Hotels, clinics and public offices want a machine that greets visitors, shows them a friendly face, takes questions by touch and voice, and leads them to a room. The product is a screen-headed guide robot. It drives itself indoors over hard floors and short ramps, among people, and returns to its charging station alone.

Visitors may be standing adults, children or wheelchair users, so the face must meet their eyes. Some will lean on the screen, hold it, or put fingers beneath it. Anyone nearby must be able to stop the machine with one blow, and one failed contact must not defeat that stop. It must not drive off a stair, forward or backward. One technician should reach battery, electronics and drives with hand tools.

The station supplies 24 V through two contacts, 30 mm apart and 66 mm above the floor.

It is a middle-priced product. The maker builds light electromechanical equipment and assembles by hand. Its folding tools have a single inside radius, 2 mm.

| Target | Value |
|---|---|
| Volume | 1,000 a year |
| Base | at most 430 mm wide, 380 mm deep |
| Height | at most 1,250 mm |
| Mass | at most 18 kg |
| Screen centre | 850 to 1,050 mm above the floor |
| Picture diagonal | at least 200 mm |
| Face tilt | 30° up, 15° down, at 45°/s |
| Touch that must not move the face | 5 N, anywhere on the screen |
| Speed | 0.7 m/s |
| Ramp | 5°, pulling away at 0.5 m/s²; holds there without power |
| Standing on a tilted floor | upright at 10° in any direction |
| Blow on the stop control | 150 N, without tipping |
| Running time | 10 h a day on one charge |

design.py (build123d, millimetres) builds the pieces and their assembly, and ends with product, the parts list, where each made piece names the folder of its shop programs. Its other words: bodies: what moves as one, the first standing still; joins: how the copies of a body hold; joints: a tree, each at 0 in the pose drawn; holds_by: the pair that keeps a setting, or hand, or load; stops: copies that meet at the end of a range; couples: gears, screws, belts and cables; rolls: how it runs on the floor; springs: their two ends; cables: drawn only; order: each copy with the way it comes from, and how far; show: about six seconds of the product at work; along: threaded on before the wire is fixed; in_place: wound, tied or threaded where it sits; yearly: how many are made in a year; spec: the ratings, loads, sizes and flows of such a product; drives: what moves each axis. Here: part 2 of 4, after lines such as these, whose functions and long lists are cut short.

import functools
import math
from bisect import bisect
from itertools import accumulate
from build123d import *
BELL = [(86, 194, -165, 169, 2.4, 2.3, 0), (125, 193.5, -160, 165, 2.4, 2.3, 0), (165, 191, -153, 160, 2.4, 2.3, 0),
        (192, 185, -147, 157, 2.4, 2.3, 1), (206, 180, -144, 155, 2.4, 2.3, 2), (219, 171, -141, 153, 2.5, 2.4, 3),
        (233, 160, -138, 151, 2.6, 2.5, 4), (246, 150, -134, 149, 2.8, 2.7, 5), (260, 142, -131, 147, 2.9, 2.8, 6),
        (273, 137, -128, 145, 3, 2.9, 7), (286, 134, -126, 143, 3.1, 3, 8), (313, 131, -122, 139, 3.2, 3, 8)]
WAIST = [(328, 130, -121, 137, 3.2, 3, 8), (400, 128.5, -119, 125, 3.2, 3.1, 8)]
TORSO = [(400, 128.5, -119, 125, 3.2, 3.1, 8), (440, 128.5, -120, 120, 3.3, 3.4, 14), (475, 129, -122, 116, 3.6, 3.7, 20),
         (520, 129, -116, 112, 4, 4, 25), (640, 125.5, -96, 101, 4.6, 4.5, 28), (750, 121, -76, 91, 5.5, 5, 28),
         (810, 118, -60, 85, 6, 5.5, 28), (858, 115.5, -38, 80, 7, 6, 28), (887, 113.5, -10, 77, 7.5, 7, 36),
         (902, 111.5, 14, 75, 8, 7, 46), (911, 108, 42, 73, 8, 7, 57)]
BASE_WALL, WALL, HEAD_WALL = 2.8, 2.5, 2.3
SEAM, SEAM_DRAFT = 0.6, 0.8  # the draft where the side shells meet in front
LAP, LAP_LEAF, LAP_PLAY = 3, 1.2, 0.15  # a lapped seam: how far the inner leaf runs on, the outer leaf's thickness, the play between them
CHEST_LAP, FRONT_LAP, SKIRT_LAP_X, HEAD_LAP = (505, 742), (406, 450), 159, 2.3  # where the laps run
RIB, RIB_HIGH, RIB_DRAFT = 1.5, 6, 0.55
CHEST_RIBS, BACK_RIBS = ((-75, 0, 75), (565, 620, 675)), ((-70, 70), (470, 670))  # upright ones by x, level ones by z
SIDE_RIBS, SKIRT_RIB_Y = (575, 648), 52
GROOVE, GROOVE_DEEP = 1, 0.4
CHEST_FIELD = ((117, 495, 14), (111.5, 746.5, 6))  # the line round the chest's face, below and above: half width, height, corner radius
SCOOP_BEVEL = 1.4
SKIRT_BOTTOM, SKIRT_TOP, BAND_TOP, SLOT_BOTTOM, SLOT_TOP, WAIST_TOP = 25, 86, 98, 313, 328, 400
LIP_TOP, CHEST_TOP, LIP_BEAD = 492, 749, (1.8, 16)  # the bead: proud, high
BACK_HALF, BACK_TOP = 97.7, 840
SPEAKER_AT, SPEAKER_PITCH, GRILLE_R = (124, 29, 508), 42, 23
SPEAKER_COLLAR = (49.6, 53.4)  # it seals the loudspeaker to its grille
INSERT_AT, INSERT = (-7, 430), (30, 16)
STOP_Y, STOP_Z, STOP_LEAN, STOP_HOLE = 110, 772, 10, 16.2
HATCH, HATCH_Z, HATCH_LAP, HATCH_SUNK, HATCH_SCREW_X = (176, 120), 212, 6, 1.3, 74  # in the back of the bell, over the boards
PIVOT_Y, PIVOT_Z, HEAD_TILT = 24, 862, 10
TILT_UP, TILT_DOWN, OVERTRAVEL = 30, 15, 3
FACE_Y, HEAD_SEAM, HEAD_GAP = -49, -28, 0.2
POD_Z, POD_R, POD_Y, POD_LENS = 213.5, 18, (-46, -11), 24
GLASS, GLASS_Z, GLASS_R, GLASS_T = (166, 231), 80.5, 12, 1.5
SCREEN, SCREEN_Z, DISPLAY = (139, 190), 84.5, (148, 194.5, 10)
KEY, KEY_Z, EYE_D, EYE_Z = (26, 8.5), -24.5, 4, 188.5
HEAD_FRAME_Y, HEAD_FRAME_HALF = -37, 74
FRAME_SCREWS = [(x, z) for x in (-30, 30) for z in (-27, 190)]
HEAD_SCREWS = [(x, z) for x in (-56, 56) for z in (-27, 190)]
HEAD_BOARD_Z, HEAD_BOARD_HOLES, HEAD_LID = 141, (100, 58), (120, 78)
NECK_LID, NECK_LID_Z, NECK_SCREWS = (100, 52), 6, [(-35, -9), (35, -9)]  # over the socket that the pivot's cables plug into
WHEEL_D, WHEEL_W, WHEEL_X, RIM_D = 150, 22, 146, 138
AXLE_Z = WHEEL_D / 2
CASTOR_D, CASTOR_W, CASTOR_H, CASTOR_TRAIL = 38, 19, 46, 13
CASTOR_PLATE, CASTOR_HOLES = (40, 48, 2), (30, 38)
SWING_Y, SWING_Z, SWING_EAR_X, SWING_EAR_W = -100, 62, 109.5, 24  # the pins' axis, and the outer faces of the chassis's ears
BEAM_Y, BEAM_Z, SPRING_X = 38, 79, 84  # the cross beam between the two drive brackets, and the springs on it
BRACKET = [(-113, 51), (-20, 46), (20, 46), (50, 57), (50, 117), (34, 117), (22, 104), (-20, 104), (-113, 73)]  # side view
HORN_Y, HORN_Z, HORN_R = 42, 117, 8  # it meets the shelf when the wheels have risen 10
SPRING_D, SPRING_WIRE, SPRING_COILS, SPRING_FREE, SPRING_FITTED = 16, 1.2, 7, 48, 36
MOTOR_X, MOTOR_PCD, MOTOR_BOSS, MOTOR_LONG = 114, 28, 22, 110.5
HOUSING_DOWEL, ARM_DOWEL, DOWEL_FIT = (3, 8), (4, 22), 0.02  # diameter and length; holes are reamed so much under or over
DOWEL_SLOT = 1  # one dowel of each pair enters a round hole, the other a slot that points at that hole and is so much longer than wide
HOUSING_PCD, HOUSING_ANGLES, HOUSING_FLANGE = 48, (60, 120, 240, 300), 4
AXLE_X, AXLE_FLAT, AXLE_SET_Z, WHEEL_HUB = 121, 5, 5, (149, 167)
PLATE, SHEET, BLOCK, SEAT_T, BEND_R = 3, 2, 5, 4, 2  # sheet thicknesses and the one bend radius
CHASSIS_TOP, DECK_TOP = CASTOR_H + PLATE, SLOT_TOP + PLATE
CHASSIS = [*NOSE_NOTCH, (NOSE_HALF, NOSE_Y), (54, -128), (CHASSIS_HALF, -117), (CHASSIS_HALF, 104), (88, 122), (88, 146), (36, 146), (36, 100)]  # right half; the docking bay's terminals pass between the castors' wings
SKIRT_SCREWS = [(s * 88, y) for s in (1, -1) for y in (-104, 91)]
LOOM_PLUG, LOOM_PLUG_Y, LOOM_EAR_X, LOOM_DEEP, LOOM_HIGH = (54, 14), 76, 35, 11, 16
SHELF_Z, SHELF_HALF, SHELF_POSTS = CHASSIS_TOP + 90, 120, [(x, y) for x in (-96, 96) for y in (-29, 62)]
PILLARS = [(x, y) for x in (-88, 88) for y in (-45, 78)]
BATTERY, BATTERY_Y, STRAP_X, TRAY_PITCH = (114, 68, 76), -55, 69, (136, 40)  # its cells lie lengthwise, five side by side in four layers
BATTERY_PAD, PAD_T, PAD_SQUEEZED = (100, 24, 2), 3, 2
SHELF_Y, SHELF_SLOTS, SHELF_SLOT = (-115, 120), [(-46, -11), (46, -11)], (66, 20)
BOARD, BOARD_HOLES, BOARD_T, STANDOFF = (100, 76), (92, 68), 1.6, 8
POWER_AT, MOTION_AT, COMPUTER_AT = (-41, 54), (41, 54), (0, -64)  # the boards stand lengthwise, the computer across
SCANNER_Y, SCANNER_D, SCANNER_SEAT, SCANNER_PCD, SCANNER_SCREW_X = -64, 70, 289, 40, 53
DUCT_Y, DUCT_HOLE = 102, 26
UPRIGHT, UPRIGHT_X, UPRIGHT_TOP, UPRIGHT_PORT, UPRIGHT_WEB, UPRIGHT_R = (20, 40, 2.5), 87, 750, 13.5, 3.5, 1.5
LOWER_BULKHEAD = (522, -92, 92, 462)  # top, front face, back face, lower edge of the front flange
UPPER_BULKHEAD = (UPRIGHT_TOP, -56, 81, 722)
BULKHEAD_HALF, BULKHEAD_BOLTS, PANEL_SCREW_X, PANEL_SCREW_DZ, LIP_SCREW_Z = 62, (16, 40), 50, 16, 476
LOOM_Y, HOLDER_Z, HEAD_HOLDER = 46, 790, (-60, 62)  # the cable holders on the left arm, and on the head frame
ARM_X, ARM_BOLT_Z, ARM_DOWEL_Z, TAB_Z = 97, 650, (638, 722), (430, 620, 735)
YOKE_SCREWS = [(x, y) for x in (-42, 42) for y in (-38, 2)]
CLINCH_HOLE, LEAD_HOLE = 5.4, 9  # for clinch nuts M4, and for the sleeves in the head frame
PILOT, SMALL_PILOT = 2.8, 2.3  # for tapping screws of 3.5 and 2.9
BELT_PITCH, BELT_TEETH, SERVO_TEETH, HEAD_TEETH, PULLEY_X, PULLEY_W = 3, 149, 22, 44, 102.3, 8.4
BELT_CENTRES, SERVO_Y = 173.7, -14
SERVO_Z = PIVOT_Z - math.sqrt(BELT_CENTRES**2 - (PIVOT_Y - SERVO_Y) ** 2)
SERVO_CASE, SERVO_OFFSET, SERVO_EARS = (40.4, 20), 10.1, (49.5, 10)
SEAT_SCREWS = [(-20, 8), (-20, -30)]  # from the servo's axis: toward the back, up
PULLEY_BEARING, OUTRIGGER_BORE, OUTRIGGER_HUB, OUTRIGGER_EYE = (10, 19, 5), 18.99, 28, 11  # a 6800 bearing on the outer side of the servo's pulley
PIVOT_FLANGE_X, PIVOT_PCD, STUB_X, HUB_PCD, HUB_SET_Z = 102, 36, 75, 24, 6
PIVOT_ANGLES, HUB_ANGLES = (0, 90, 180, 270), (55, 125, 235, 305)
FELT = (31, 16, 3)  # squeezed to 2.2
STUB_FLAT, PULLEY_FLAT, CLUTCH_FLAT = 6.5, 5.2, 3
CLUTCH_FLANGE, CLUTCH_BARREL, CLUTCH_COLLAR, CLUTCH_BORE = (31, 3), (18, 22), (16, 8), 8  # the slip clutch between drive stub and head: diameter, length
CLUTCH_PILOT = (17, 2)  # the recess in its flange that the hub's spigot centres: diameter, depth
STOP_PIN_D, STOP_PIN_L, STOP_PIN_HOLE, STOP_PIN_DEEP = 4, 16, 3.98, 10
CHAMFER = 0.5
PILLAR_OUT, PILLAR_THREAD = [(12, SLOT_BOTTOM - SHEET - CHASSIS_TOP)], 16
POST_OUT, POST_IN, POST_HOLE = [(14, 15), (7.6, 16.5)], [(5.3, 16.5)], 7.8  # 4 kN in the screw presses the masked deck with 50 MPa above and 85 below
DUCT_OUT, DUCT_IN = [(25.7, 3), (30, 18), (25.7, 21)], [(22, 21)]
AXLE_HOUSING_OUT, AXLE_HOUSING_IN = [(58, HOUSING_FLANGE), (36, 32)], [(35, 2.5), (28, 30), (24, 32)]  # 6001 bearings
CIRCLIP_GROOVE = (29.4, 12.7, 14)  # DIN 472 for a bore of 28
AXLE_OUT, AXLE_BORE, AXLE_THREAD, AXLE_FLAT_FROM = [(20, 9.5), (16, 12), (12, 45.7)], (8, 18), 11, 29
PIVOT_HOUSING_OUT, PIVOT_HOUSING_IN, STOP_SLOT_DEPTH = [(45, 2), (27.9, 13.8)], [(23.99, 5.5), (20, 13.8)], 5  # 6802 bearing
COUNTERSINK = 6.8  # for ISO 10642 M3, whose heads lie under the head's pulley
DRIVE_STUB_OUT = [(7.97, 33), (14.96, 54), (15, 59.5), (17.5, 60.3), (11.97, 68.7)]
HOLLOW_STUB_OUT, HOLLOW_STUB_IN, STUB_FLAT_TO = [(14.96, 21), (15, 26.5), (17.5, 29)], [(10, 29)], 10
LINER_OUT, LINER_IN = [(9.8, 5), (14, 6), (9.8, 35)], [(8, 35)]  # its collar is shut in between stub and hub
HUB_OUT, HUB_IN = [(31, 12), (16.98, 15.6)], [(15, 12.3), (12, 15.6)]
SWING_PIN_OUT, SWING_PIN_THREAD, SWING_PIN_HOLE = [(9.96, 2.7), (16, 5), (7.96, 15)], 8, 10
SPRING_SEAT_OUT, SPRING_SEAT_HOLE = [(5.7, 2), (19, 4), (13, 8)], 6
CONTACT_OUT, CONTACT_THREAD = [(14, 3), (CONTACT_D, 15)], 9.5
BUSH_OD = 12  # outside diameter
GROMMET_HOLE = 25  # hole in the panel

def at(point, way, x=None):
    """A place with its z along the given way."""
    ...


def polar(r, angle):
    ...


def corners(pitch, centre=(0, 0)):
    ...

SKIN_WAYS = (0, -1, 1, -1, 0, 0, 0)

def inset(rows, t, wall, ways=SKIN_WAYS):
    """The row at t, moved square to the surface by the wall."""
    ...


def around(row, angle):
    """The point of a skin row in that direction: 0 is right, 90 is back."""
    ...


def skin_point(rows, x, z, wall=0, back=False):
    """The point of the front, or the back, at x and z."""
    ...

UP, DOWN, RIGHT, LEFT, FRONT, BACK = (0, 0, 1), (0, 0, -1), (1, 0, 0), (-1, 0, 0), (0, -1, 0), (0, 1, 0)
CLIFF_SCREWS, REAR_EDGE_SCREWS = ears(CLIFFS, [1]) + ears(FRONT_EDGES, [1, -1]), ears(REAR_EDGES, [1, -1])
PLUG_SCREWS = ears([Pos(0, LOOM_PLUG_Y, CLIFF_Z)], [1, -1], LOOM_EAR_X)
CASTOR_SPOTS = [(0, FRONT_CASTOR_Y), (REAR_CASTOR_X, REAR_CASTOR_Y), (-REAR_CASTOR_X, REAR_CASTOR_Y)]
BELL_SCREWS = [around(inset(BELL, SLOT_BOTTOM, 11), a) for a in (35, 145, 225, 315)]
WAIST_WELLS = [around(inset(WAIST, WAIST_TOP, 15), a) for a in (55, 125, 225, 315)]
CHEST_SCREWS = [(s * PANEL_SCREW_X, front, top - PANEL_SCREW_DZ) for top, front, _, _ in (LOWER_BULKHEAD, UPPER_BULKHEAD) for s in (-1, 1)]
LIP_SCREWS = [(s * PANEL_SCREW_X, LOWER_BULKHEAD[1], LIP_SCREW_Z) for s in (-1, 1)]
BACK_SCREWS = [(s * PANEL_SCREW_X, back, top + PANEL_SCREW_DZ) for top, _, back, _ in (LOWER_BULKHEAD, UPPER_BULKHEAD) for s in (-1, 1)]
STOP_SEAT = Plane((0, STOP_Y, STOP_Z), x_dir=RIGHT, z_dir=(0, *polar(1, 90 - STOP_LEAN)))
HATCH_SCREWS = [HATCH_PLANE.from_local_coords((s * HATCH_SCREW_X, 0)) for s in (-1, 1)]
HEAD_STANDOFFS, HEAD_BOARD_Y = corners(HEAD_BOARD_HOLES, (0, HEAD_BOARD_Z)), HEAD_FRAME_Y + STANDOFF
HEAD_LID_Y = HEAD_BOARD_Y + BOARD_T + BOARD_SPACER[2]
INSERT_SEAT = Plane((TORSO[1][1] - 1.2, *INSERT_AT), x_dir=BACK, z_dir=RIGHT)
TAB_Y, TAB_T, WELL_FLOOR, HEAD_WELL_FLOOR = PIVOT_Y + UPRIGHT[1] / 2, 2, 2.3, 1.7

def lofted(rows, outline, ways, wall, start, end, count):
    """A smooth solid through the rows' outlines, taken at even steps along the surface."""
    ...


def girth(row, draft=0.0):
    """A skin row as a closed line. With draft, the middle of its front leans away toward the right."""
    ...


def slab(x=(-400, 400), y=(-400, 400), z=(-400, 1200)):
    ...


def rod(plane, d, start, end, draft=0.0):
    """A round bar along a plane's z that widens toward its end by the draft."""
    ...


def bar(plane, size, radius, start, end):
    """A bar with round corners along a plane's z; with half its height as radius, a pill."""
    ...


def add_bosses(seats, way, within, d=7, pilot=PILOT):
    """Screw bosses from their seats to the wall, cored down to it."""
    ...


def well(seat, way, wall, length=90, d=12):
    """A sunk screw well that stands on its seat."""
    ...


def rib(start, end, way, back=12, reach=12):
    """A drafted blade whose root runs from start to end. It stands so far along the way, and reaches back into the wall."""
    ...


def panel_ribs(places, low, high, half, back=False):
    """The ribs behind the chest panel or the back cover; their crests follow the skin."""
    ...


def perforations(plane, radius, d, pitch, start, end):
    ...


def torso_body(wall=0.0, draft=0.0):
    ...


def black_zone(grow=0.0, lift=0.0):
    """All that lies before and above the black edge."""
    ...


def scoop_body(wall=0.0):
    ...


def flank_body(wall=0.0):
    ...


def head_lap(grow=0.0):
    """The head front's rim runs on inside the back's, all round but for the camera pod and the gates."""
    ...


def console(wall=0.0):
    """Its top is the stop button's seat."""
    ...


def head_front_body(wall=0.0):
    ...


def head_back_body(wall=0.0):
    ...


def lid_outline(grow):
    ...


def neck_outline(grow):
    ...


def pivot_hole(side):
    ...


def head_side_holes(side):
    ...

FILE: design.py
def shell_tab(z):
    """A forked tab that lies on the back of an upright."""
    with BuildPart() as tab:
        with BuildSketch(Plane.XY.offset(z - 20)):
            Polygon((80, TAB_Y + 0.15), (145, TAB_Y - 0.45), (145, TAB_Y + TAB_T + 0.5), (80, TAB_Y + TAB_T), align=None)
        extrude(amount=40)
        with BuildSketch(Plane.XZ.offset(-TAB_Y + 2)):
            Polygon((80, z - 8), (145, z - 16), (145, z + 16), (80, z + 8), align=None)
            with Locations((UPRIGHT_X - 10, z)):
                SlotCenterToCenter(20, 3.8, mode=Mode.SUBTRACT)
        extrude(amount=-8, mode=Mode.INTERSECT)
    return tab.part


@functools.cache
def side_shell_blank():
    """What both side shells share. Its front edge runs on under the chest panel."""
    speaker = Plane(SPEAKER_AT, x_dir=UP, z_dir=RIGHT)
    with BuildPart() as shell:
        add(flank_body() & slab(x=(-LAP, 200), z=(WAIST_TOP + SEAM / 2, 1000)))
        add(flank_body(WALL), mode=Mode.SUBTRACT)
        tongue = (torso_body(LAP_LEAF + LAP_PLAY, SEAM_DRAFT) & slab(x=(0, 200), z=CHEST_LAP)) - black_zone(-LAP)
        add([black_zone(SEAM / 2) - tongue, slab(x=(-10, BACK_HALF + SEAM / 2), y=(0, 200))], mode=Mode.SUBTRACT)
        add([shell_tab(z) & flank_body(WALL / 2) for z in TAB_Z])
        add([(rib((132, -40, z), (132, 72, z), LEFT, 10, 22) & flank_body(WALL / 2)) - torso_body(WALL + RIB_HIGH - 2) for z in SIDE_RIBS])
        add((rod(speaker, SPEAKER_COLLAR[1], 0, 20, RIB_DRAFT) - rod(speaker, SPEAKER_COLLAR[0], -1, 21, -RIB_DRAFT)) & flank_body(WALL / 2))
        seats = [(SPEAKER_AT[0], *p) for p in corners((SPEAKER_PITCH, SPEAKER_PITCH), SPEAKER_AT[1:])]
        add_bosses(seats, RIGHT, flank_body(WALL / 2), 6.6, SMALL_PILOT)
        add(perforations(speaker, GRILLE_R, 2.6, 5, 8, 25), mode=Mode.SUBTRACT)
        add([bar(INSERT_SEAT, INSERT, 4.5, 0, 5), bar(INSERT_SEAT, (INSERT[0] - 5, INSERT[1] - 5), 2, -5, 1)], mode=Mode.SUBTRACT)
    return shell.part


def front_lap(grow=0.0):
    """Where the right side shell runs on inside the left one."""
    low, high = FRONT_LAP[0] - 2 * grow, FRONT_LAP[1] + 2 * grow
    face = lambda z: [(x, skin_point(TORSO, 0, z, LAP_LEAF + LAP_PLAY - grow).Y - x * 0.02 + deep, z) for x, deep in ((-LAP + 0.5 - 3 * grow, 0), (1, 0), (1, 6), (-LAP + 0.5 - 3 * grow, 6))]
    return Solid.make_loft([Wire.make_polygon(face(low + (high - low) * k / 4)) for k in range(5)])


def make_side_shell(side=1):
    with BuildPart() as shell:
        add(side_shell_blank())
        beyond_seam = slab(x=(-10, SEAM / 2))
        add(beyond_seam - front_lap() if side > 0 else beyond_seam + front_lap(LAP_PLAY).mirror(Plane.YZ), mode=Mode.SUBTRACT)
        if side < 0:
            mirror(about=Plane.YZ, mode=Mode.REPLACE)
    return shell.part


def chest_field(grow):
    (low_half, low, low_r), (high_half, high, high_r) = CHEST_FIELD
    face = Face(Wire.make_polygon([(s * (half + grow), -200, z) for s, half, z in ((-1, low_half, low - grow), (1, low_half, low - grow), (1, high_half, high + grow), (-1, high_half, high + grow))]))
    face = face.fillet_2d(low_r + grow, face.vertices().sort_by(Axis.Z)[:2])
    return Solid.extrude(face.fillet_2d(high_r + grow, face.vertices().sort_by(Axis.Z)[-2:]), (0, 200, 0))


def make_chest_panel():
    with BuildPart() as panel:
        add(torso_body() & slab(y=(-200, 0), z=(LIP_TOP + SEAM / 2, CHEST_TOP - SEAM / 2)))
        add(torso_body(WALL), mode=Mode.SUBTRACT)
        add(black_zone(-SEAM / 2), mode=Mode.INTERSECT)
        add((torso_body(LAP_LEAF) & slab(z=(CHEST_LAP[0] - SEAM, CHEST_LAP[1] + SEAM))) - black_zone(-LAP - SEAM), mode=Mode.SUBTRACT)
        add(chest_field(GROOVE / 2) - chest_field(-GROOVE / 2) - torso_body(GROOVE_DEEP), mode=Mode.SUBTRACT)
        add(panel_ribs(CHEST_RIBS, LIP_TOP + 12, CHEST_TOP - 12, 100))
        add_bosses(CHEST_SCREWS, FRONT, torso_body(WALL / 2))
    return panel.part


def make_lip():
    zone = slab(y=(-200, 0), z=(440, LIP_TOP - SEAM / 2))
    with BuildPart() as lip:
        add(torso_body() & zone)
        add((lofted(TORSO, girth, SKIN_WAYS, -LIP_BEAD[0], 445, 510, 6) & zone) - black_zone(0, LIP_BEAD[1]))
        add(torso_body(WALL), mode=Mode.SUBTRACT)
        add(black_zone(-SEAM / 2), mode=Mode.INTERSECT)
        add_bosses(LIP_SCREWS, FRONT, torso_body(WALL / 2))
    return lip.part


def make_yoke_cover():
    """The black saddle with the recess and the fronts and inner faces of both shoulder arms."""
    with BuildPart() as yoke:
        add(torso_body() & slab(z=(CHEST_TOP + SEAM / 2, 1000)))
        add(torso_body(WALL) - scoop_body(HEAD_WALL), mode=Mode.SUBTRACT)
        add(black_zone(-SEAM / 2) + scoop_body(HEAD_WALL), mode=Mode.INTERSECT)
        add(scoop_body(), mode=Mode.SUBTRACT)
        add((scoop_body(SCOOP_BEVEL) & slab(y=(-200, 0))) - torso_body(SCOOP_BEVEL / 2), mode=Mode.SUBTRACT)  # the eased edge of the recess
        under = slab(x=(-70, 70), y=(-55, 30), z=(700, 830)) - scoop_body(HEAD_WALL / 2)
        add_bosses([(x, y, UPPER_BULKHEAD[0]) for x, y in YOKE_SCREWS], UP, under)
        add([pivot_hole(1), pivot_hole(-1)], mode=Mode.SUBTRACT)
    return yoke.part


def back_wells(wall):
    return [well(p, BACK, wall, 40, 13) for p in BACK_SCREWS]


def make_back_cover(drilled=True):
    with BuildPart() as cover:
        add(torso_body() & slab(x=(-BACK_HALF + SEAM / 2, BACK_HALF - SEAM / 2), y=(30, 200), z=(WAIST_TOP + SEAM / 2, BACK_TOP)))
        add(console())
        add([torso_body(WALL), console(WALL), scoop_body(HEAD_WALL + SEAM)], mode=Mode.SUBTRACT)
        add(panel_ribs(BACK_RIBS, WAIST_TOP + 20, BACK_TOP - 40, 88, back=True))
        add([w & torso_body(WALL / 2) for w in back_wells(0)])
        add(back_wells(WELL_FLOOR), mode=Mode.SUBTRACT)
        add([rod(Plane(p, z_dir=BACK), 4.5, -1, 4) for p in BACK_SCREWS], mode=Mode.SUBTRACT)
        add([bar(Plane((0, 70, 590 + 8 * k), x_dir=RIGHT, z_dir=BACK), (80, 3), 2, 0, 60) for k in range(6)], mode=Mode.SUBTRACT)  # air outlet
        if drilled:
            add(rod(STOP_SEAT, STOP_HOLE, -WALL - 1, 1), mode=Mode.SUBTRACT)
    return cover.part


def face_plane(z, y=FACE_Y, x=0):
    return Plane((x, y, z), x_dir=RIGHT, z_dir=FRONT)

def make_head_front():
    with BuildPart() as front:
        add(head_front_body() & slab(y=(-100, HEAD_SEAM - HEAD_GAP / 2)))
        add(head_lap())
        add(head_front_body(HEAD_WALL), mode=Mode.SUBTRACT)
        add(bar(face_plane(GLASS_Z), (GLASS[0] + 0.4, GLASS[1] + 0.4), GLASS_R + 0.2, -GLASS_T, 1), mode=Mode.SUBTRACT)
        add_bosses([(x, HEAD_FRAME_Y, z) for x, z in FRAME_SCREWS + HEAD_SCREWS], FRONT, head_front_body(HEAD_WALL / 2), 6, SMALL_PILOT)
        add(bar(face_plane(SCREEN_Z), (DISPLAY[0] + 0.6, DISPLAY[1] + 0.6), 1, -6, 1), mode=Mode.SUBTRACT)
        add([bar(face_plane(KEY_Z), (KEY[0] + 4.6, KEY[1] + 4.6), 2, -6, 1), rod(face_plane(EYE_Z), EYE_D + 3.4, -6, 1)], mode=Mode.SUBTRACT)
        add(rod(face_plane(POD_Z, POD_Y[0]), POD_LENS + 0.2, -4, 1), mode=Mode.SUBTRACT)
    return front.part


def head_wells(wall):
    return [well((x, HEAD_FRAME_Y + SHEET, z), BACK, wall, 80, 10) for x, z in HEAD_SCREWS]


def make_head_back():
    with BuildPart() as back:
        add(head_back_body() & slab(y=(HEAD_SEAM + HEAD_GAP / 2, 100)))
        add(head_back_body(HEAD_WALL), mode=Mode.SUBTRACT)
        add(head_lap(LAP_PLAY), mode=Mode.SUBTRACT)
        within = head_back_body(HEAD_WALL / 2) + slab(x=(-80, 80), y=(-40, HEAD_SEAM), z=(-45, 198))
        add([w & within for w in head_wells(0)])
        add(head_wells(WELL_FLOOR), mode=Mode.SUBTRACT)
        add([rod(face_plane(z, HEAD_FRAME_Y + SHEET, x), d, -6, -floor) for x, z in HEAD_SCREWS for d, floor in ((3.2, -1), (5.9, HEAD_WELL_FLOOR))], mode=Mode.SUBTRACT)
        add(rod(face_plane(0, 18, -HEAD_FRAME_HALF - HUB_SET_Z), 5.5, -12, 0), mode=Mode.SUBTRACT)  # for the hexagon key
        add([lid_outline(0), neck_outline(0)], mode=Mode.SUBTRACT)
        add([*head_side_holes(1), *head_side_holes(-1)], mode=Mode.SUBTRACT)
    return back.part


def lid_wells(wall):
    return [well((x, HEAD_LID_Y, z), BACK, wall, 80, 10) for x, z in HEAD_STANDOFFS]


def make_head_lid():
    """It stands on the four spacers that fix the head's computer."""
    with BuildPart() as lid:
        add(lid_outline(-SEAM / 2) & head_back_body())
        add(head_back_body(HEAD_WALL), mode=Mode.SUBTRACT)
        add([w & head_back_body(HEAD_WALL / 2) for w in lid_wells(0)])
        add([*lid_wells(WELL_FLOOR), *(rod(face_plane(z, HEAD_LID_Y, x), 3.4, -8, 1) for x, z in HEAD_STANDOFFS)], mode=Mode.SUBTRACT)
        add([bar(face_plane(HEAD_BOARD_Z + 7 * k, 20), (60, 2.5), 2, -12, 0) for k in range(-3, 4)], mode=Mode.SUBTRACT)  # vents
    return lid.part


def neck_wells(wall):
    return [well((x, HEAD_BOARD_Y, z), BACK, wall, 80, 10) for x, z in NECK_SCREWS]


def make_neck_lid():
    """It opens on the mouth of the hollow pivot and the neck socket."""
    with BuildPart() as lid:
        add(neck_outline(-SEAM / 2) & head_back_body())
        add(head_back_body(HEAD_WALL), mode=Mode.SUBTRACT)
        add([w & head_back_body(HEAD_WALL / 2) for w in neck_wells(0)])
        add([*neck_wells(WELL_FLOOR), *(rod(face_plane(z, HEAD_BOARD_Y, x), 3.4, -8, 1) for x, z in NECK_SCREWS)], mode=Mode.SUBTRACT)
    return lid.part


# ---- Sheet metal. Threads are drawn at their major diameter
def folded(plane, width, *points, t=SHEET):
    """A strip of sheet bent at right angles along a middle line, as wide as given about the plane."""
    ways = [(Vector(b) - Vector(a)).normalized().rotate(Axis.Z, 90) for a, b in zip(points, points[1:])]
    mitres = [ways[0], *(a + b for a, b in zip(ways, ways[1:])), ways[-1]]
    left, right = [[Vector(p) + m * (s * t / 2) for p, m in zip(points, mitres)] for s in (1, -1)]
    face = Face(Wire.make_polygon(left + right[::-1]))
    for k in range(1, len(points) - 1):
        inner, outer = (left[k], right[k]) if ways[k - 1].cross(ways[k]).Z > 0 else (right[k], left[k])
        for corner, radius in ((inner, BEND_R), (outer, BEND_R + t)):
            face = face.fillet_2d(radius, [face.vertices().sort_by_distance(corner)[0]])
    return Solid.extrude(plane.offset(-width / 2) * face, plane.z_dir * width)


def holes(d, spots):
    """Round holes in the open sketch."""
    with Locations(*spots):
        Circle(d / 2, mode=Mode.SUBTRACT)


def pierce(way, d, spots, deep=SHEET):
    """Round holes in the open part, each from its spot along the way."""
    add([rod(Plane(p, z_dir=way), d, -0.5, deep + 0.5) for p in spots], mode=Mode.SUBTRACT)


def deck_outline(row):
    """A skin row as a chain of arcs."""
    spots = [around([0, *row[1:]], 11.25 * k) for k in range(33)]
    return Face(Wire([Edge.make_three_point_arc(*spots[k:k + 3]) for k in range(0, 32, 2)]))


CASTOR_SCREWS = [p for spot in CASTOR_SPOTS for p in corners(CASTOR_HOLES[::-1], spot)]
STRAP_SCREWS = [(s * STRAP_X, BATTERY_Y) for s in (-1, 1)]
TRAY_SCREWS = corners(TRAY_PITCH, (0, BATTERY_Y))
CHASSIS_NUTS = [*CASTOR_SCREWS, *TRAY_SCREWS, *SKIRT_SCREWS]
LOOM_SCREWS, EDGE_STANDOFFS = [[(p.X, p.Y) for p in screws] for screws in (PLUG_SCREWS, REAR_EDGE_SCREWS)]
SPRINGS = [(s * SPRING_X, BEAM_Y) for s in (-1, 1)]
BEAM_SCREWS = [(BEAM_Y, BEAM_Z + s * UPRIGHT_PORT) for s in (-1, 1)]
HOUSING_DOWELS = [polar(HOUSING_PCD / 2, a) for a in (90, 270)]
HOUSING_HOLE_AT, HOUSING_SLOT_AT = HOUSING_DOWELS
ARM_SLOT_AT, ARM_HOLE_AT = [(PIVOT_Y, z) for z in ARM_DOWEL_Z]
HOUSING_SCREWS = [polar(HOUSING_PCD / 2, a) for a in HOUSING_ANGLES]
MOTOR_SCREWS = [polar(MOTOR_PCD / 2, 45 + 90 * k) for k in range(4)]
SHELF_STANDOFFS = [*corners(BOARD_HOLES[::-1], POWER_AT), *corners(BOARD_HOLES[::-1], MOTION_AT), *corners(BOARD_HOLES, COMPUTER_AT)]
SCANNER_SCREWS = [(x, SCANNER_Y + y) for x, y in (polar(SCANNER_PCD / 2, a) for a in (90, 210, 330))]
SCANNER_EARS = [(s * SCANNER_SCREW_X, SCANNER_Y) for s in (-1, 1)]
UPRIGHT_SCREWS = corners((2 * UPRIGHT_X, 2 * UPRIGHT_PORT), (0, PIVOT_Y))
BOLT_Z = [top - dz for top, *_ in (LOWER_BULKHEAD, UPPER_BULKHEAD) for dz in BULKHEAD_BOLTS]
SERVO_SCREWS = corners(SERVO_EARS[::-1], (SERVO_Y, SERVO_Z - SERVO_OFFSET))
SEAT_SPOTS = [(SERVO_Y + y, SERVO_Z + z) for y, z in SEAT_SCREWS]
MID_TILT = (TILT_UP - TILT_DOWN) / 2
PIVOT_SCREWS = [(PIVOT_Y + y, PIVOT_Z + z) for y, z in (polar(PIVOT_PCD / 2, a - MID_TILT) for a in PIVOT_ANGLES)]
HUB_SCREWS = [polar(HUB_PCD / 2, a) for a in HUB_ANGLES]
STOP_PIN_AT = (-HUB_PCD / 2, 0)
BEAM_TOP = BEAM_Z + UPRIGHT[1] / 2
SPRING_Z = BEAM_TOP + SPRING_SEAT_OUT[1][1] - SPRING_SEAT_OUT[0][1]
BATTERY_Z = CASTOR_H + PAD_SQUEEZED
STRAP_Z = BATTERY_Z + BATTERY[2] + PAD_SQUEEZED
TRAY_LIP = BATTERY[1] / 2 + SHEET / 2 + 0.4
MOTOR_PLANE = Plane((MOTOR_X, 0, AXLE_Z), x_dir=UP, z_dir=RIGHT)


def make_chassis():
    ear, middle = SWING_EAR_X - PLATE / 2, CASTOR_H + PLATE / 2
    with BuildPart() as chassis:
        with BuildSketch(Plane.XY.offset(CASTOR_H)) as plan:
            Polygon(*CHASSIS, *[(-x, y) for x, y in CHASSIS[::-1]], align=None)
            fillet(plan.vertices(), 5)
            with Locations((-42, 10), (42, 10)):
                RectangleRounded(60, 24, 8, mode=Mode.SUBTRACT)  # air to the motors
            with Locations((0, LOOM_PLUG_Y)):
                RectangleRounded(LOOM_PLUG[0] + 1, LOOM_PLUG[1] + 1, 2, mode=Mode.SUBTRACT)  # the loom's plug comes up through here
        extrude(amount=PLATE)
        top = SWING_Z + SWING_EAR_W / 2
        ears = folded(Plane.XZ.offset(-SWING_Y), SWING_EAR_W, (-ear, top), (-ear, middle), (ear, middle), (ear, top), t=PLATE)
        add(ears.fillet(SWING_EAR_W / 3, ears.edges().filter_by(Axis.X).group_by(Axis.Z)[-1]))
        add(bar(Plane((0, BATTERY_Y, CASTOR_H)), (BATTERY[0] + 3, 2 * TRAY_LIP + SHEET + 1.2), 3, -1, PLATE + 1), mode=Mode.SUBTRACT)  # the battery goes in from below
        for d, points in ((5.5, PILLARS), (4.5, SHELF_POSTS + STRAP_SCREWS), (CLINCH_HOLE, CHASSIS_NUTS), (4.2, EDGE_STANDOFFS), (3, LOOM_SCREWS)):  # the last are M3
            pierce(UP, d, [(*p, CASTOR_H) for p in points], PLATE)
        pierce(RIGHT, SWING_PIN_HOLE, [(-SWING_EAR_X, SWING_Y, SWING_Z)], 2 * SWING_EAR_X)  # reamed in line after bending
    return chassis.part


def make_drive_bracket():
    """One side of the drive frame. The gearbox's boss and the axle housing's dowels sit in holes that are reamed in one jig."""
    round_axle = lambda points: [(-v, AXLE_Z + u) for u, v in points]
    with BuildPart() as bracket:
        with BuildSketch(Plane.YZ) as side:
            Polygon(*BRACKET, align=None)
            fillet([v for v in side.vertices() if v.Y < HORN_Z], 8)
            with Locations((HORN_Y, HORN_Z)):
                Circle(HORN_R)
            holes(MOTOR_BOSS, [(0, AXLE_Z)])
            holes(BUSH_OD, [(SWING_Y, SWING_Z)])
            holes(HOUSING_DOWEL[0] - DOWEL_FIT, round_axle(HOUSING_DOWELS))
            holes(3.4, round_axle(MOTOR_SCREWS))
            holes(CLINCH_HOLE, round_axle(HOUSING_SCREWS))
            holes(5.5, BEAM_SCREWS)
        extrude(amount=BLOCK)
    return bracket.part


def make_battery_tray():
    under, floor, lip = CASTOR_H - SHEET, CASTOR_H - SHEET / 2, TRAY_LIP
    with BuildPart() as tray:
        add(folded(Plane.YZ, BATTERY_PAD[0], (BATTERY_Y - lip, floor + 16), (BATTERY_Y - lip, floor), (BATTERY_Y + lip, floor), (BATTERY_Y + lip, floor + 16)))
        with BuildSketch(Plane.XY.offset(under)):
            with Locations((0, BATTERY_Y)):
                RectangleRounded(2 * STRAP_X + 18, TRAY_PITCH[1] + 12, 4)
        extrude(amount=SHEET)
        pierce(UP, 4.5, [(*p, under) for p in TRAY_SCREWS])
        pierce(UP, 9, [(*p, under) for p in STRAP_SCREWS])  # room for the heads of the strap's screws
    return tray.part


def make_battery_strap():
    foot, top, leg, tip = CHASSIS_TOP + SHEET / 2, STRAP_Z + SHEET / 2, BATTERY[0] / 2 + SHEET / 2 + 0.5, STRAP_X + 9
    with BuildPart() as strap:
        add(folded(Plane.XZ.offset(-BATTERY_Y), 24, (-tip, foot), (-leg, foot), (-leg, top), (leg, top), (leg, foot), (tip, foot)))
        pierce(UP, CLINCH_HOLE, [(*p, CHASSIS_TOP) for p in STRAP_SCREWS])
    return strap.part


def make_battery_pad():
    with BuildPart() as pad:
        with BuildSketch():
            RectangleRounded(*BATTERY_PAD)
        extrude(amount=PAD_T)
    return pad.part


def make_shelf():
    z, (front, back) = SHELF_Z + SHEET / 2, SHELF_Y
    with BuildPart() as shelf:
        add(folded(Plane.YZ, 2 * SHELF_HALF, (front, z - 13), (front, z), (back, z), (back, HATCH_Z + 10)))
        with BuildSketch(Plane.XZ.offset(-back)) as gaps:  # what is left of the back edge are two ears for the hatch
            with Locations((0, z + 13 + 60)):
                RectangleRounded(2 * HATCH_SCREW_X - 24, 120, 6)
            with Locations(*[(s * (HATCH_SCREW_X + 12 + 30), z + 13 + 60) for s in (-1, 1)]):
                RectangleRounded(60, 120, 6)
        extrude(amount=SHEET, both=True, mode=Mode.SUBTRACT)
        pierce(FRONT, CLINCH_HOLE, HATCH_SCREWS)
        pierce(UP, 13, [(*p, SHELF_Z) for p in PILLARS])
        pierce(UP, 4.5, [(*p, SHELF_Z) for p in SHELF_POSTS])
        pierce(UP, SPRING_SEAT_HOLE, [(*p, SHELF_Z) for p in SPRINGS])
        pierce(UP, 4.2, [(*p, SHELF_Z) for p in SHELF_STANDOFFS])
        add([bar(Plane((*p, SHELF_Z)), SHELF_SLOT, 10, -1, 3) for p in SHELF_SLOTS], mode=Mode.SUBTRACT)  # cable ways
        add([bar(Plane((*p, SHELF_Z)), (44, 44), 8, -1, 3) for p in (POWER_AT, MOTION_AT, COMPUTER_AT)], mode=Mode.SUBTRACT)
    return shelf.part


def make_lower_deck():
    with BuildPart() as deck:
        with BuildSketch(Plane.XY.offset(SLOT_BOTTOM - SHEET)):
            add(deck_outline(inset(BELL, SLOT_BOTTOM, 2.3)))
            holes(SCANNER_D + 2, [(0, SCANNER_Y)])
            holes(DUCT_HOLE, [(0, DUCT_Y)])
            holes(POST_HOLE, PILLARS)
            holes(3.8, [(p.X, p.Y) for p in BELL_SCREWS])
            holes(CLINCH_HOLE, SCANNER_EARS)
            with Locations((0, 26)), GridLocations(14, 1, 7, 1):
                SlotOverall(70, 6, rotation=90, mode=Mode.SUBTRACT)  # air way
        extrude(amount=SHEET)
    return deck.part


def make_upper_deck():
    with BuildPart() as deck:
        with BuildSketch(Plane.XY.offset(SLOT_TOP)):
            add(deck_outline(inset(WAIST, DECK_TOP, WALL + 0.5)))
            holes(DUCT_HOLE, [(0, DUCT_Y)])
            holes(5.5, PILLARS + UPRIGHT_SCREWS)
            holes(CLINCH_HOLE, [(p.X, p.Y) for p in WAIST_WELLS])
            with Locations((0, 26)), GridLocations(14, 1, 7, 1):
                SlotOverall(70, 6, rotation=90, mode=Mode.SUBTRACT)  # air way
        extrude(amount=PLATE)
    return deck.part


def make_scanner_bracket():
    top, low, leg, tip = SLOT_BOTTOM - 1.5 * SHEET, SCANNER_SEAT - SHEET / 2, SCANNER_D / 2 + 5, SCANNER_SCREW_X + 8
    with BuildPart() as bracket:
        add(folded(Plane.XZ.offset(-SCANNER_Y), 52, (-tip, top), (-leg, top), (-leg, low), (leg, low), (leg, top), (tip, top)))
        pierce(UP, 3.4, [(*p, low - SHEET / 2) for p in SCANNER_SCREWS])
        pierce(UP, 4.5, [(*p, top - SHEET / 2) for p in SCANNER_EARS])
    return bracket.part


def make_bulkhead(sizes):
    top, front, back, edge = sizes
    z, side = top - SHEET / 2, UPRIGHT_X - UPRIGHT[0] / 2 - SHEET / 2
    low, high = top - BULKHEAD_BOLTS[1] - 9, top + PANEL_SCREW_DZ + 9
    ours = lambda spots: [p for p in spots if edge < p[2] < high]
    with BuildPart() as bulkhead:
        add(folded(Plane.YZ, 2 * BULKHEAD_HALF, (front + SHEET / 2, edge), (front + SHEET / 2, z), (back - SHEET / 2, z), (back - SHEET / 2, high)))
        add(folded(Plane.XZ.offset(-PIVOT_Y), UPRIGHT[1], (-side, low), (-side, z), (side, z), (side, low)))
        pierce(RIGHT, 4.5, [(s * side - SHEET / 2, PIVOT_Y, top - dz) for s in (-1, 1) for dz in BULKHEAD_BOLTS])
        pierce(BACK, 3.8, ours(CHEST_SCREWS + LIP_SCREWS))
        pierce(FRONT, CLINCH_HOLE, ours(BACK_SCREWS))
        pierce(DOWN, 3.8 if sizes == UPPER_BULKHEAD else 14, [(*p, top) for p in YOKE_SCREWS])  # below, the driver's way to the screws above
        if sizes == LOWER_BULKHEAD:
            pierce(DOWN, GROMMET_HOLE, [(0, LOOM_Y, top)])
    return bulkhead.part


def make_arm_plate():
    rear, nose, foot = PIVOT_Y + UPRIGHT[1] / 2 - 1.5, SERVO_Y - 29, ARM_DOWEL_Z[0] - 10
    with BuildPart() as plate:
        with BuildSketch(Plane.YZ) as side:
            Polygon((4, foot), (rear, foot), (rear, 770), (PIVOT_Y + 23, PIVOT_Z), (PIVOT_Y - 23, PIVOT_Z), (-2, 770), (nose, SERVO_Z + 24), (nose, SERVO_Z - 44), align=None)
            fillet([v for v in side.vertices() if v.Y < PIVOT_Z - 1], 6)
            with Locations((PIVOT_Y, PIVOT_Z)):
                Circle(23)
            holes(28.2, [(PIVOT_Y, PIVOT_Z)])
            holes(3, PIVOT_SCREWS)  # M3
            holes(4.5, [(PIVOT_Y, z) for z in (ARM_BOLT_Z, *BOLT_Z[2:])])
            holes(ARM_DOWEL[0] + DOWEL_FIT, [ARM_HOLE_AT])  # reamed; the dowels set the pivot within 0.2
            with Locations(ARM_SLOT_AT):
                SlotCenterToCenter(DOWEL_SLOT, ARM_DOWEL[0] + DOWEL_FIT, rotation=90, mode=Mode.SUBTRACT)  # milled; its flanks keep the plate from turning
            with Locations((SERVO_Y, SERVO_Z - SERVO_OFFSET)):
                RectangleRounded(SERVO_CASE[1] + 1.5, SERVO_CASE[0] + 5, 1, mode=Mode.SUBTRACT)
            with Locations(*SEAT_SPOTS):
                SlotCenterToCenter(4, 4.5, rotation=90, mode=Mode.SUBTRACT)  # the seat slides to tension the belt
        extrude(amount=PLATE)
    return plate.part


def make_servo_seat():
    with BuildPart() as seat:
        with BuildSketch(Plane.YZ):
            with Locations((SERVO_Y - 6, SERVO_Z - SERVO_OFFSET)):
                RectangleRounded(43, 62, 4)
            with Locations((SERVO_Y, SERVO_Z - SERVO_OFFSET)):
                RectangleRounded(SERVO_CASE[1] + 0.6, SERVO_CASE[0] + 0.6, 0.5, mode=Mode.SUBTRACT)
            holes(3, SERVO_SCREWS)  # M3
            holes(4, SEAT_SPOTS)  # M4
        extrude(amount=SEAT_T)
    return seat.part


def make_outrigger():
    """It carries the outer bearing of the servo's pulley, and slides with the servo's seat."""
    with BuildPart() as outrigger:
        with BuildSketch(Plane.YZ):
            with Locations((SERVO_Y, SERVO_Z)):
                Circle(OUTRIGGER_HUB / 2)
            for spot in SEAT_SPOTS:
                SlotCenterPoint(((SERVO_Y + spot[0]) / 2, (SERVO_Z + spot[1]) / 2), spot, OUTRIGGER_EYE)
            SlotCenterPoint([sum(v) / 2 for v in zip(*SEAT_SPOTS)], SEAT_SPOTS[0], OUTRIGGER_EYE)
            Polygon((SERVO_Y, SERVO_Z), *SEAT_SPOTS, align=None)
            holes(OUTRIGGER_BORE, [(SERVO_Y, SERVO_Z)])  # reamed
            holes(4.5, SEAT_SPOTS)
        extrude(amount=SEAT_T)
    return outrigger.part


def make_head_frame():
    y, side, low, high = HEAD_FRAME_Y + SHEET / 2, HEAD_FRAME_HALF - SHEET / 2, -34, 196
    with BuildPart() as frame:
        add(folded(Plane.XY.offset((low + high) / 2), high - low, (-side, 20), (-side, y), (side, y), (side, 20)))
        with BuildSketch(Plane.YZ) as cheek:
            Polygon((-45, low), (-22, low), (17.5, -12), (17.5, 12), (-22, 50), (-22, high), (-45, high), align=None)
            fillet([v for v in cheek.vertices() if v.X > 0], 10)
            holes(CLUTCH_PILOT[0] + 0.2, [(0, 0)])
            holes(3.4, HUB_SCREWS)
        extrude(amount=100, both=True, mode=Mode.INTERSECT)
        pierce(BACK, 3.2, [(x, HEAD_FRAME_Y, z) for x, z in FRAME_SCREWS + HEAD_SCREWS])
        pierce(BACK, 4.2, [(x, HEAD_FRAME_Y, z) for x, z in HEAD_STANDOFFS + NECK_SCREWS])
        pierce(BACK, LEAD_HOLE, [(0, HEAD_FRAME_Y, z) for z in (KEY_Z, EYE_Z)])
        add([bar(face_plane(z, y), size, 8, -2, 2) for z, size in ((48, (96, 90)), (HEAD_BOARD_Z, (70, 44)))], mode=Mode.SUBTRACT)
    return frame.part


def make_screen_bezel():
    with BuildPart() as bezel:
        with BuildSketch():
            with Locations((0, GLASS_Z)):
                RectangleRounded(*GLASS, GLASS_R)
            with Locations((0, SCREEN_Z)):
                RectangleRounded(*SCREEN, 1, mode=Mode.SUBTRACT)
            with Locations((0, KEY_Z)):
                SlotOverall(*KEY, mode=Mode.SUBTRACT)
            holes(EYE_D, [(0, EYE_Z)])
        extrude(amount=GLASS_T)
    return bezel.part


def make_felt_ring():
    with BuildPart() as ring:
        with BuildSketch():
            Circle(FELT[0] / 2)
            holes(FELT[1], [(0, 0)])
            holes(STOP_PIN_D, [STOP_PIN_AT])
        extrude(amount=FELT[2])
    return ring.part


def upright_section():
    """A box with a screw port behind each narrow wall, and two webs that take the cross bolts' squeeze."""
    wide, deep, wall = UPRIGHT
    with BuildSketch() as section:
        RectangleRounded(wide, deep, UPRIGHT_R)
        RectangleRounded(wide - 2 * wall, deep - 2 * wall, 1, mode=Mode.SUBTRACT)
        with Locations(*[(0, s * UPRIGHT_PORT) for s in (-1, 1)]):
            Circle(4.2)
        with Locations(*[(0, s * (UPRIGHT_PORT + 2.5)) for s in (-1, 1)]):
            Rectangle(8.4, 5)
        with Locations(*[(0, s * UPRIGHT_WEB) for s in (-1, 1)]):
            Rectangle(wide - wall, 2)
        holes(4.2, [(0, s * UPRIGHT_PORT) for s in (-1, 1)])
    return section.sketch


UPRIGHT_THREAD = 14


def make_upright():
    with BuildPart() as upright:
        extrude(Pos(0, 0, DECK_TOP) * upright_section(), amount=UPRIGHT_TOP - DECK_TOP)
        pierce(UP, 5, [(0, s * UPRIGHT_PORT, DECK_TOP) for s in (-1, 1)], UPRIGHT_THREAD - 0.5)  # M5
        pierce(RIGHT, 4.5, [(-UPRIGHT[0] / 2, 0, z) for z in (*BOLT_Z, ARM_BOLT_Z)], UPRIGHT[0])
        pierce(RIGHT, ARM_DOWEL[0] - DOWEL_FIT, [(-UPRIGHT[0] / 2, 0, z) for z in ARM_DOWEL_Z], UPRIGHT[0])  # reamed
        pierce(FRONT, PILOT, [(0, UPRIGHT[1] / 2, z) for z in TAB_Z], 6)
    return upright.part


def make_cross_beam():
    """A length of the uprights' section. It ties the two drive brackets, so that the wheels rise together and the robot can't sway."""
    with BuildPart() as beam:
        extrude(upright_section(), amount=MOTOR_X, both=True)
        for way, z in ((UP, -MOTOR_X), (DOWN, MOTOR_X)):
            pierce(way, 5, [(0, s * UPRIGHT_PORT, z) for s in (-1, 1)], UPRIGHT_THREAD - 0.5)  # M5
        pierce(FRONT, SPRING_SEAT_HOLE, [(0, UPRIGHT[1] / 2, x) for x, _ in SPRINGS], 12)
    return beam.part


# ---- Turned pieces
def contour(steps, inside=False, edge=CHAMFER):
    """(diameter, z) along a stepped surface, with a chamfer at each end and each proud corner, and a slow lead onto a press seat."""
    way, points, start = (1 if inside else -1), [], 0
    for k, (d, end) in enumerate(steps):
        before, after = [way * (steps[j][0] - d) if 0 <= j < len(steps) else 9 for j in (k - 1, k + 1)]
        c0, c1 = [min(edge, (end - start) / 4) if gap > 1.9 else 0 for gap in (before, after)]
        points += [(d + way * 2 * c0, start), (d, start + c0)] if c0 else [(d, start)]
        points += [(d, end - c1), (d + way * 2 * c1, end)] if c1 else [(d, end - 1 if -0.1 < after < 0 else end)]
        start = end
    return points


def turned(outside, inside=None, edge=CHAMFER):
    bore = contour(inside, True, edge * 0.6)[::-1] if inside else [(0, outside[-1][1]), (0, 0)]
    return spun(*contour(outside, edge=edge), *bore)


def spun(*points):
    """A solid of revolution about z from (diameter, z) points."""
    return Solid.revolve(Face(Wire.make_polygon([(d / 2, 0, z) for d, z in points])), 360, Axis.Z)


TAP_DRILL = {3: 2.5, 4: 3.3, 5: 4.2}  # ISO metric coarse
TAP_SPARE = 3  # drilled past the thread


def blind_thread(d, depth):
    core, deep = TAP_DRILL[d], depth + TAP_SPARE
    return spun((0, 0), (d, 0), (d, depth), (core, depth), (core, deep), (0, deep + 0.3 * core))


def make_pillar():
    with BuildPart() as pillar:
        add(turned(PILLAR_OUT))
        add([blind_thread(5, PILLAR_THREAD), at((0, 0, PILLAR_OUT[0][1]), DOWN) * blind_thread(5, PILLAR_THREAD)], mode=Mode.SUBTRACT)
    return pillar.part


def make_spring_seat():
    with BuildPart() as seat:
        add(turned(SPRING_SEAT_OUT))
    return seat.part


def make_slot_post():
    with BuildPart() as post:
        add(turned(POST_OUT))
        add(rod(Plane.XY, POST_IN[0][0], 0, POST_IN[0][1]), mode=Mode.SUBTRACT)
    return post.part


def make_cable_duct():
    with BuildPart() as duct:
        add(turned(DUCT_OUT, DUCT_IN))
    return duct.part


AXLE_KEY_Z = AXLE_X + AXLE_SET_Z - MOTOR_X - BLOCK  # the hole in the housing over the axle's set screw


def make_axle_housing():
    groove, low, high = CIRCLIP_GROOVE
    with BuildPart() as housing:
        add(turned(AXLE_HOUSING_OUT, AXLE_HOUSING_IN))
        add(rod(Plane.XY, groove, low, high), mode=Mode.SUBTRACT)
        pierce(UP, 4.5, [(*p, 0) for p in HOUSING_SCREWS], HOUSING_FLANGE)
        pierce(UP, HOUSING_DOWEL[0] + DOWEL_FIT, [(*HOUSING_HOLE_AT, 0)], HOUSING_FLANGE)  # reamed
        with BuildSketch():
            with Locations(HOUSING_SLOT_AT):
                SlotCenterToCenter(DOWEL_SLOT, HOUSING_DOWEL[0] + DOWEL_FIT, rotation=90)  # milled; it lies level, so its flanks set the axle's height
        extrude(amount=HOUSING_FLANGE, mode=Mode.SUBTRACT)
        pierce(RIGHT, 5, [(12, 0, AXLE_KEY_Z)], 8)
    return housing.part

def make_axle():
    (bore, deep), long = AXLE_BORE, AXLE_OUT[-1][1]
    with BuildPart() as axle:
        add(turned(AXLE_OUT))
        add(spun((0, 0), (bore + 1, 0), (bore, 0.5), (bore, deep), (bore - 0.2, deep), (bore - 0.2, deep + 1), (0, deep + 3.3)), mode=Mode.SUBTRACT)  # for the gearbox shaft
        add(at((0, 0, long), DOWN) * blind_thread(5, AXLE_THREAD), mode=Mode.SUBTRACT)
        add(slab(x=(AXLE_FLAT, 10), z=(AXLE_FLAT_FROM, long + 1)), mode=Mode.SUBTRACT)
        pierce(RIGHT, 4, [(2, 0, AXLE_SET_Z)], 9)  # M4
    return axle.part


STOP_ANGLE = (TILT_UP + TILT_DOWN) / 2 + OVERTRAVEL


def stop_slot():
    """The corners of the slot that the stop pin swings in."""
    upper = [Vector(r, STOP_PIN_D / 2).rotate(Axis.Z, STOP_ANGLE) for r in (6, 18)]
    return [(p.X, p.Y) for p in upper] + [(p.X, -p.Y) for p in upper[::-1]]


def make_pivot_housing():
    with BuildPart() as housing:
        add(turned(PIVOT_HOUSING_OUT, PIVOT_HOUSING_IN))
        sunk = spun((0, 0), (COUNTERSINK, 0), (3.4, (COUNTERSINK - 3.4) / 2), (3.4, SHEET + 0.5), (0, SHEET + 0.5))
        add([Pos(*polar(PIVOT_PCD / 2, a)) * sunk for a in PIVOT_ANGLES], mode=Mode.SUBTRACT)
        with BuildSketch(Plane.XY.offset(PIVOT_HOUSING_OUT[-1][1] - STOP_SLOT_DEPTH)):
            Polygon(*stop_slot()[::-1], align=None)
        extrude(amount=STOP_SLOT_DEPTH, mode=Mode.SUBTRACT)
    return housing.part


PULLEY_FLAT_FROM, CLUTCH_FLAT_TO = DRIVE_STUB_OUT[3][1] + 1, CLUTCH_COLLAR[1]
CLUTCH_LONG = CLUTCH_BARREL[1] + CLUTCH_COLLAR[1]
CLUTCH_SET_Z = CLUTCH_LONG - CLUTCH_COLLAR[1] / 2


def make_drive_stub():
    with BuildPart() as stub:
        add(turned(DRIVE_STUB_OUT))
        add([slab(x=(CLUTCH_FLAT, 10), z=(-1, CLUTCH_FLAT_TO)), slab(x=(PULLEY_FLAT, 10), z=(PULLEY_FLAT_FROM, DRIVE_STUB_OUT[-1][1] + 1))], mode=Mode.SUBTRACT)
    return stub.part


def make_hollow_stub():
    with BuildPart() as stub:
        add(turned(HOLLOW_STUB_OUT, HOLLOW_STUB_IN))
        add(slab(x=(STUB_FLAT, 10), z=(-1, STUB_FLAT_TO)), mode=Mode.SUBTRACT)
    return stub.part


def make_pivot_liner():
    with BuildPart() as liner:
        add(turned(LINER_OUT, LINER_IN, 0.3))
    return liner.part


def make_head_hub():
    with BuildPart() as hub:
        add(turned(HUB_OUT, HUB_IN, 0.4))
        pierce(UP, 3, [(*p, 0) for p in HUB_SCREWS], HUB_OUT[0][1])  # M3
        pierce(RIGHT, 4, [(6, 0, HUB_SET_Z)], 10)  # M4
        add(Pos(*STOP_PIN_AT) * spun((0, 0), (STOP_PIN_HOLE, 0), (STOP_PIN_HOLE, STOP_PIN_DEEP), (0, STOP_PIN_DEEP + 0.3 * STOP_PIN_D)), mode=Mode.SUBTRACT)  # reamed
    return hub.part


def make_swing_pin():
    """Its spigot sits in the chassis's ear, which a screw and washer clamp against its collar."""
    with BuildPart() as pin:
        add(turned(SWING_PIN_OUT))
        add(blind_thread(5, SWING_PIN_THREAD), mode=Mode.SUBTRACT)
    return pin.part


def make_charge_contact():
    with BuildPart() as contact:
        add(turned(CONTACT_OUT))
    return contact.part


def make_drive_spring():
    with BuildPart() as spring:
        add(turned([(SPRING_D, SPRING_FITTED)], [(SPRING_D - 2 * SPRING_WIRE, SPRING_FITTED)], 0))
    return spring.part


# ---- Drive wheel: a moulded hub with a tread moulded over it
RIM_HALF, RIM_CROWN, WHEEL_WALL, WHEEL_RIBS = WHEEL_W / 2 - 1, 0.4, 3, 8


def make_wheel_hub():
    near, far = WHEEL_HUB[0] - WHEEL_X, WHEEL_HUB[1] - WHEEL_X
    web, inner = RIM_HALF - WHEEL_WALL, RIM_D - 2 * WHEEL_WALL
    with BuildPart() as hub:
        add(spun((0, near), (16.8, near), (17, web), (inner, web), (inner + 0.6, -RIM_HALF), (RIM_D - RIM_CROWN, -RIM_HALF), (RIM_D, 0),
                 (RIM_D - RIM_CROWN, RIM_HALF), (22, RIM_HALF), (19, RIM_HALF + 2), (18.6, far), (0, far)))
        with BuildSketch(Plane.XY.offset(web)):
            with PolarLocations(45, WHEEL_RIBS):
                Rectangle(45, 2.1)
        extrude(amount=-9, taper=1)
        with BuildSketch(Plane.XY.offset(near)):
            Circle(6.06)
            with Locations((AXLE_FLAT + 0.05, 0)):
                Rectangle(4, 14, align=(Align.MIN, Align.CENTER), mode=Mode.SUBTRACT)
        extrude(amount=far - near, mode=Mode.SUBTRACT)
        add(spun((0, near), (12.9, near), (12.12, near + 0.4), (12.12, near + 1.5), (0, near + 1.5)), mode=Mode.SUBTRACT)
    return hub.part


def make_tyre():
    half, r, lip = WHEEL_W / 2, RIM_D / 2, RIM_D / 2 - 1.8
    with BuildPart() as tyre:
        with BuildSketch(Plane.XZ) as section:
            Polygon((lip, -half), (WHEEL_D / 2 - 0.4, -half), (WHEEL_D / 2, 0), (WHEEL_D / 2 - 0.4, half), (lip, half), (lip, RIM_HALF),
                    (r - RIM_CROWN / 2, RIM_HALF), (r, 0), (r - RIM_CROWN / 2, -RIM_HALF), (lip, -RIM_HALF), align=None)
            fillet([v for v in section.vertices() if v.X > r + 1 and abs(v.Y) > 1], 4.5)
        revolve(axis=Axis.Z)
    return tyre.part


def make_board():
    """The bare power board or motion board."""
    with BuildPart() as board:
        with BuildSketch():
            RectangleRounded(*BOARD, 3)
            holes(3.2, corners(BOARD_HOLES))
        extrude(amount=BOARD_T)
    return board.part


# ---- Standard parts
def hexagon(flats, low, high):
    with BuildSketch(Plane.XY.offset(low)) as outline:
        RegularPolygon(flats / 2, 6, major_radius=False)
    return Solid.extrude(outline.sketch.face(), (0, 0, high - low))


@functools.cache
def make_button_screw(d, length):
    """ISO 7380."""
    head, high, key = {3: (5.7, 1.65, 2), 4: (7.6, 2.2, 2.5), 5: (9.5, 2.75, 3)}[d]
    with BuildPart() as screw:
        add(spun((0, -length), (0.76 * d, -length), (d, 0.12 * d - length), (d, 0), (head, 0), (head, 0.15 * high), (0.9 * head, 0.4 * high), (0.45 * head, high), (0, high)))
        add(hexagon(key, 0.35 * high, high), mode=Mode.SUBTRACT)
    return screw.part


def make_countersunk_screw(d, length):
    """ISO 10642."""
    with BuildPart() as screw:
        add(spun((0, -length), (0.8 * d, -length), (d, 0.1 * d - length), (d, -0.62 * d), (2.24 * d, 0), (0, 0)))
        add(hexagon(2 * d / 3, -0.37 * d, 0), mode=Mode.SUBTRACT)
    return screw.part


@functools.cache
def make_tapping_screw(d, length):
    head, high = 1.9 * d, 0.83 * d
    with BuildPart() as screw:
        add(spun((0, -length), (0.2 * d, -length), (d, 0.8 * d - length), (d, 0), (head, 0), (head, 0.55 * high), (0.66 * head, high), (0, high)))
        add([bar(Plane.XY, size, 0.1, high / 2, high) for size in ((d, 0.22 * d), (0.22 * d, d))], mode=Mode.SUBTRACT)
    return screw.part


@functools.cache
def make_set_screw(d, length):
    """ISO 4026."""
    with BuildPart() as screw:
        add(spun((0, -length), (0.76 * d, -length), (d, 0.12 * d - length), (d, 0), (0, 0)))
        add(hexagon(d / 2, -0.39 * d, 0), mode=Mode.SUBTRACT)
    return screw.part


@functools.cache
def make_nut(d, flats, high, collar=0.0):
    with BuildPart() as nut:
        add(hexagon(flats, 0, high))
        if collar:
            add(rod(Plane.XY, 0.94 * flats, high, high + collar, -14))
        add(rod(Plane.XY, d, -1, high + collar + 1), mode=Mode.SUBTRACT)
    return nut.part


@functools.cache
def make_ring(bore, *steps):
    """A washer, bush, bearing ring, standoff or grommet: its bore, then (diameter, from, to) for each step."""
    with BuildPart() as ring:
        add(spun((bore, steps[0][1]), *[(d, z) for d, *ends in steps for z in ends], (bore, steps[-1][2])))
    return ring.part


def make_circlip():
    """DIN 472, 28 x 1.2."""
    with BuildPart() as clip:
        with BuildSketch():
            Circle(CIRCLIP_GROOVE[0] / 2)
            holes(24.8, [(0.6, 0)])
            with Locations((11.6, 4.6), (11.6, -4.6)):
                Circle(2.2)
                Circle(1, mode=Mode.SUBTRACT)
            with Locations((13, 0)):
                Rectangle(8, 4.6, mode=Mode.SUBTRACT)
        extrude(amount=1.2)
    return clip.part


# ---- Bought units, by their outsides
def make_unit(*bodies, less=()):
    with BuildPart() as unit:
        add(list(bodies))
        if less:
            add(list(less), mode=Mode.SUBTRACT)
    return unit.part


def box(size, low, high, centre=(0, 0), radius=1):
    return bar(Plane((*centre, 0)), size, radius, low, high)


def peg(d, low, high, centre=(0, 0)):
    return rod(Plane((*centre, 0)), d, low, high)


SPACER_FLOOR = 2.5  # under the tapped hole of a spacer


def make_gear_motor():
    """Gearbox, motor, brake and encoder in a row."""
    can = spun((0, 2.5), (MOTOR_BOSS - 0.04, 2.5), (MOTOR_BOSS - 0.04, 0), (36, 0), (36, -33.5), (35.8, -33.5), (35.8, -83.5),
               (32, -83.5), (32, -97.5), (34, -97.5), (34, -MOTOR_LONG), (0, -MOTOR_LONG))
    return make_unit(can, box((8, 16), -107, -99, (19, 0)), less=[peg(8.1, -10, 3), *(peg(3, -7, 0, p) for p in MOTOR_SCREWS)])


def make_motor_shaft():
    return make_unit(spun((0, -10), (7.98, -10), (7.98, 19.5), (7, 20), (0, 20)), less=[slab(x=(3, 5), z=(5, 21))])


def make_castor_plate():
    long, wide, t = CASTOR_PLATE
    return make_unit(box((long, wide), -t, 0, radius=5), peg(30, -5, -t), less=[peg(8.1, -7, -t), *(peg(4.5, -t, 0, p) for p in corners(CASTOR_HOLES))])


CASTOR_AXLE = Plane((-CASTOR_TRAIL, 0, CASTOR_D / 2 - CASTOR_H), z_dir=BACK)


def make_castor_fork():
    x, z, gap = -CASTOR_TRAIL, CASTOR_D / 2 - CASTOR_H, CASTOR_W / 2 + 0.8
    with BuildPart() as fork:
        with BuildSketch(Plane.XZ) as leg:
            Polygon((-11, -6), (x - 6, z - 6), (x + 5, z - 6), (9, -11), (9, -6), align=None)
            fillet(leg.vertices().group_by(Axis.Y)[0], 4)
        extrude(amount=gap + 1.5, both=True)
        add(slab(y=(-gap, gap)), mode=Mode.SUBTRACT)
        add([peg(31, -7, -5), peg(8, -5, -2.5), rod(CASTOR_AXLE, 5, -gap - 1, gap + 1)])
        add([rod(CASTOR_AXLE, 8, *sorted((s * (gap + 1), s * (gap + 3.5)))) for s in (-1, 1)])
    return fork.part


def make_castor_wheel():
    with BuildPart() as wheel:
        add(rod(CASTOR_AXLE, CASTOR_D, -CASTOR_W / 2, CASTOR_W / 2))
        fillet(wheel.edges().filter_by(GeomType.CIRCLE), 5)
        add(rod(CASTOR_AXLE, 10, -CASTOR_W / 2 - 0.6, CASTOR_W / 2 + 0.6))
        add(rod(CASTOR_AXLE, 5.1, -20, 20), mode=Mode.SUBTRACT)
    return wheel.part


def make_servo_case():
    middle = (-SERVO_OFFSET, 0)
    return make_unit(box(SERVO_CASE, -26.7, 10, middle), box((54.5, 18.5), 0, 2.5, middle), peg(13, 10, 11.6),
                     less=[peg(6, 6, 12), *(peg(3.4, -1, 3, p) for p in corners(SERVO_EARS, middle))])


def make_servo_output():
    return make_unit(peg(5.9, 6, 15.4), less=[peg(3, 9.4, 16)])


pitch_d = lambda teeth: teeth * BELT_PITCH / math.pi
BELT_LAND, BELT_BACK, BELT_W = 0.38, 0.89, 6  # GT3, 3 mm pitch


def make_pulley(teeth, *bore, hub=()):
    tips = pitch_d(teeth) - 2 * BELT_LAND
    with BuildPart() as pulley:
        with BuildSketch():
            Circle(tips / 2)
            with PolarLocations(tips / 2 - 0.3, teeth):
                Circle(0.85, mode=Mode.SUBTRACT)
        extrude(amount=PULLEY_W)
        add([peg(tips + 3, 0, 0.8), peg(tips + 3, PULLEY_W - 0.8, PULLEY_W), *hub])
        add(list(bore), mode=Mode.SUBTRACT)
    return pulley.part
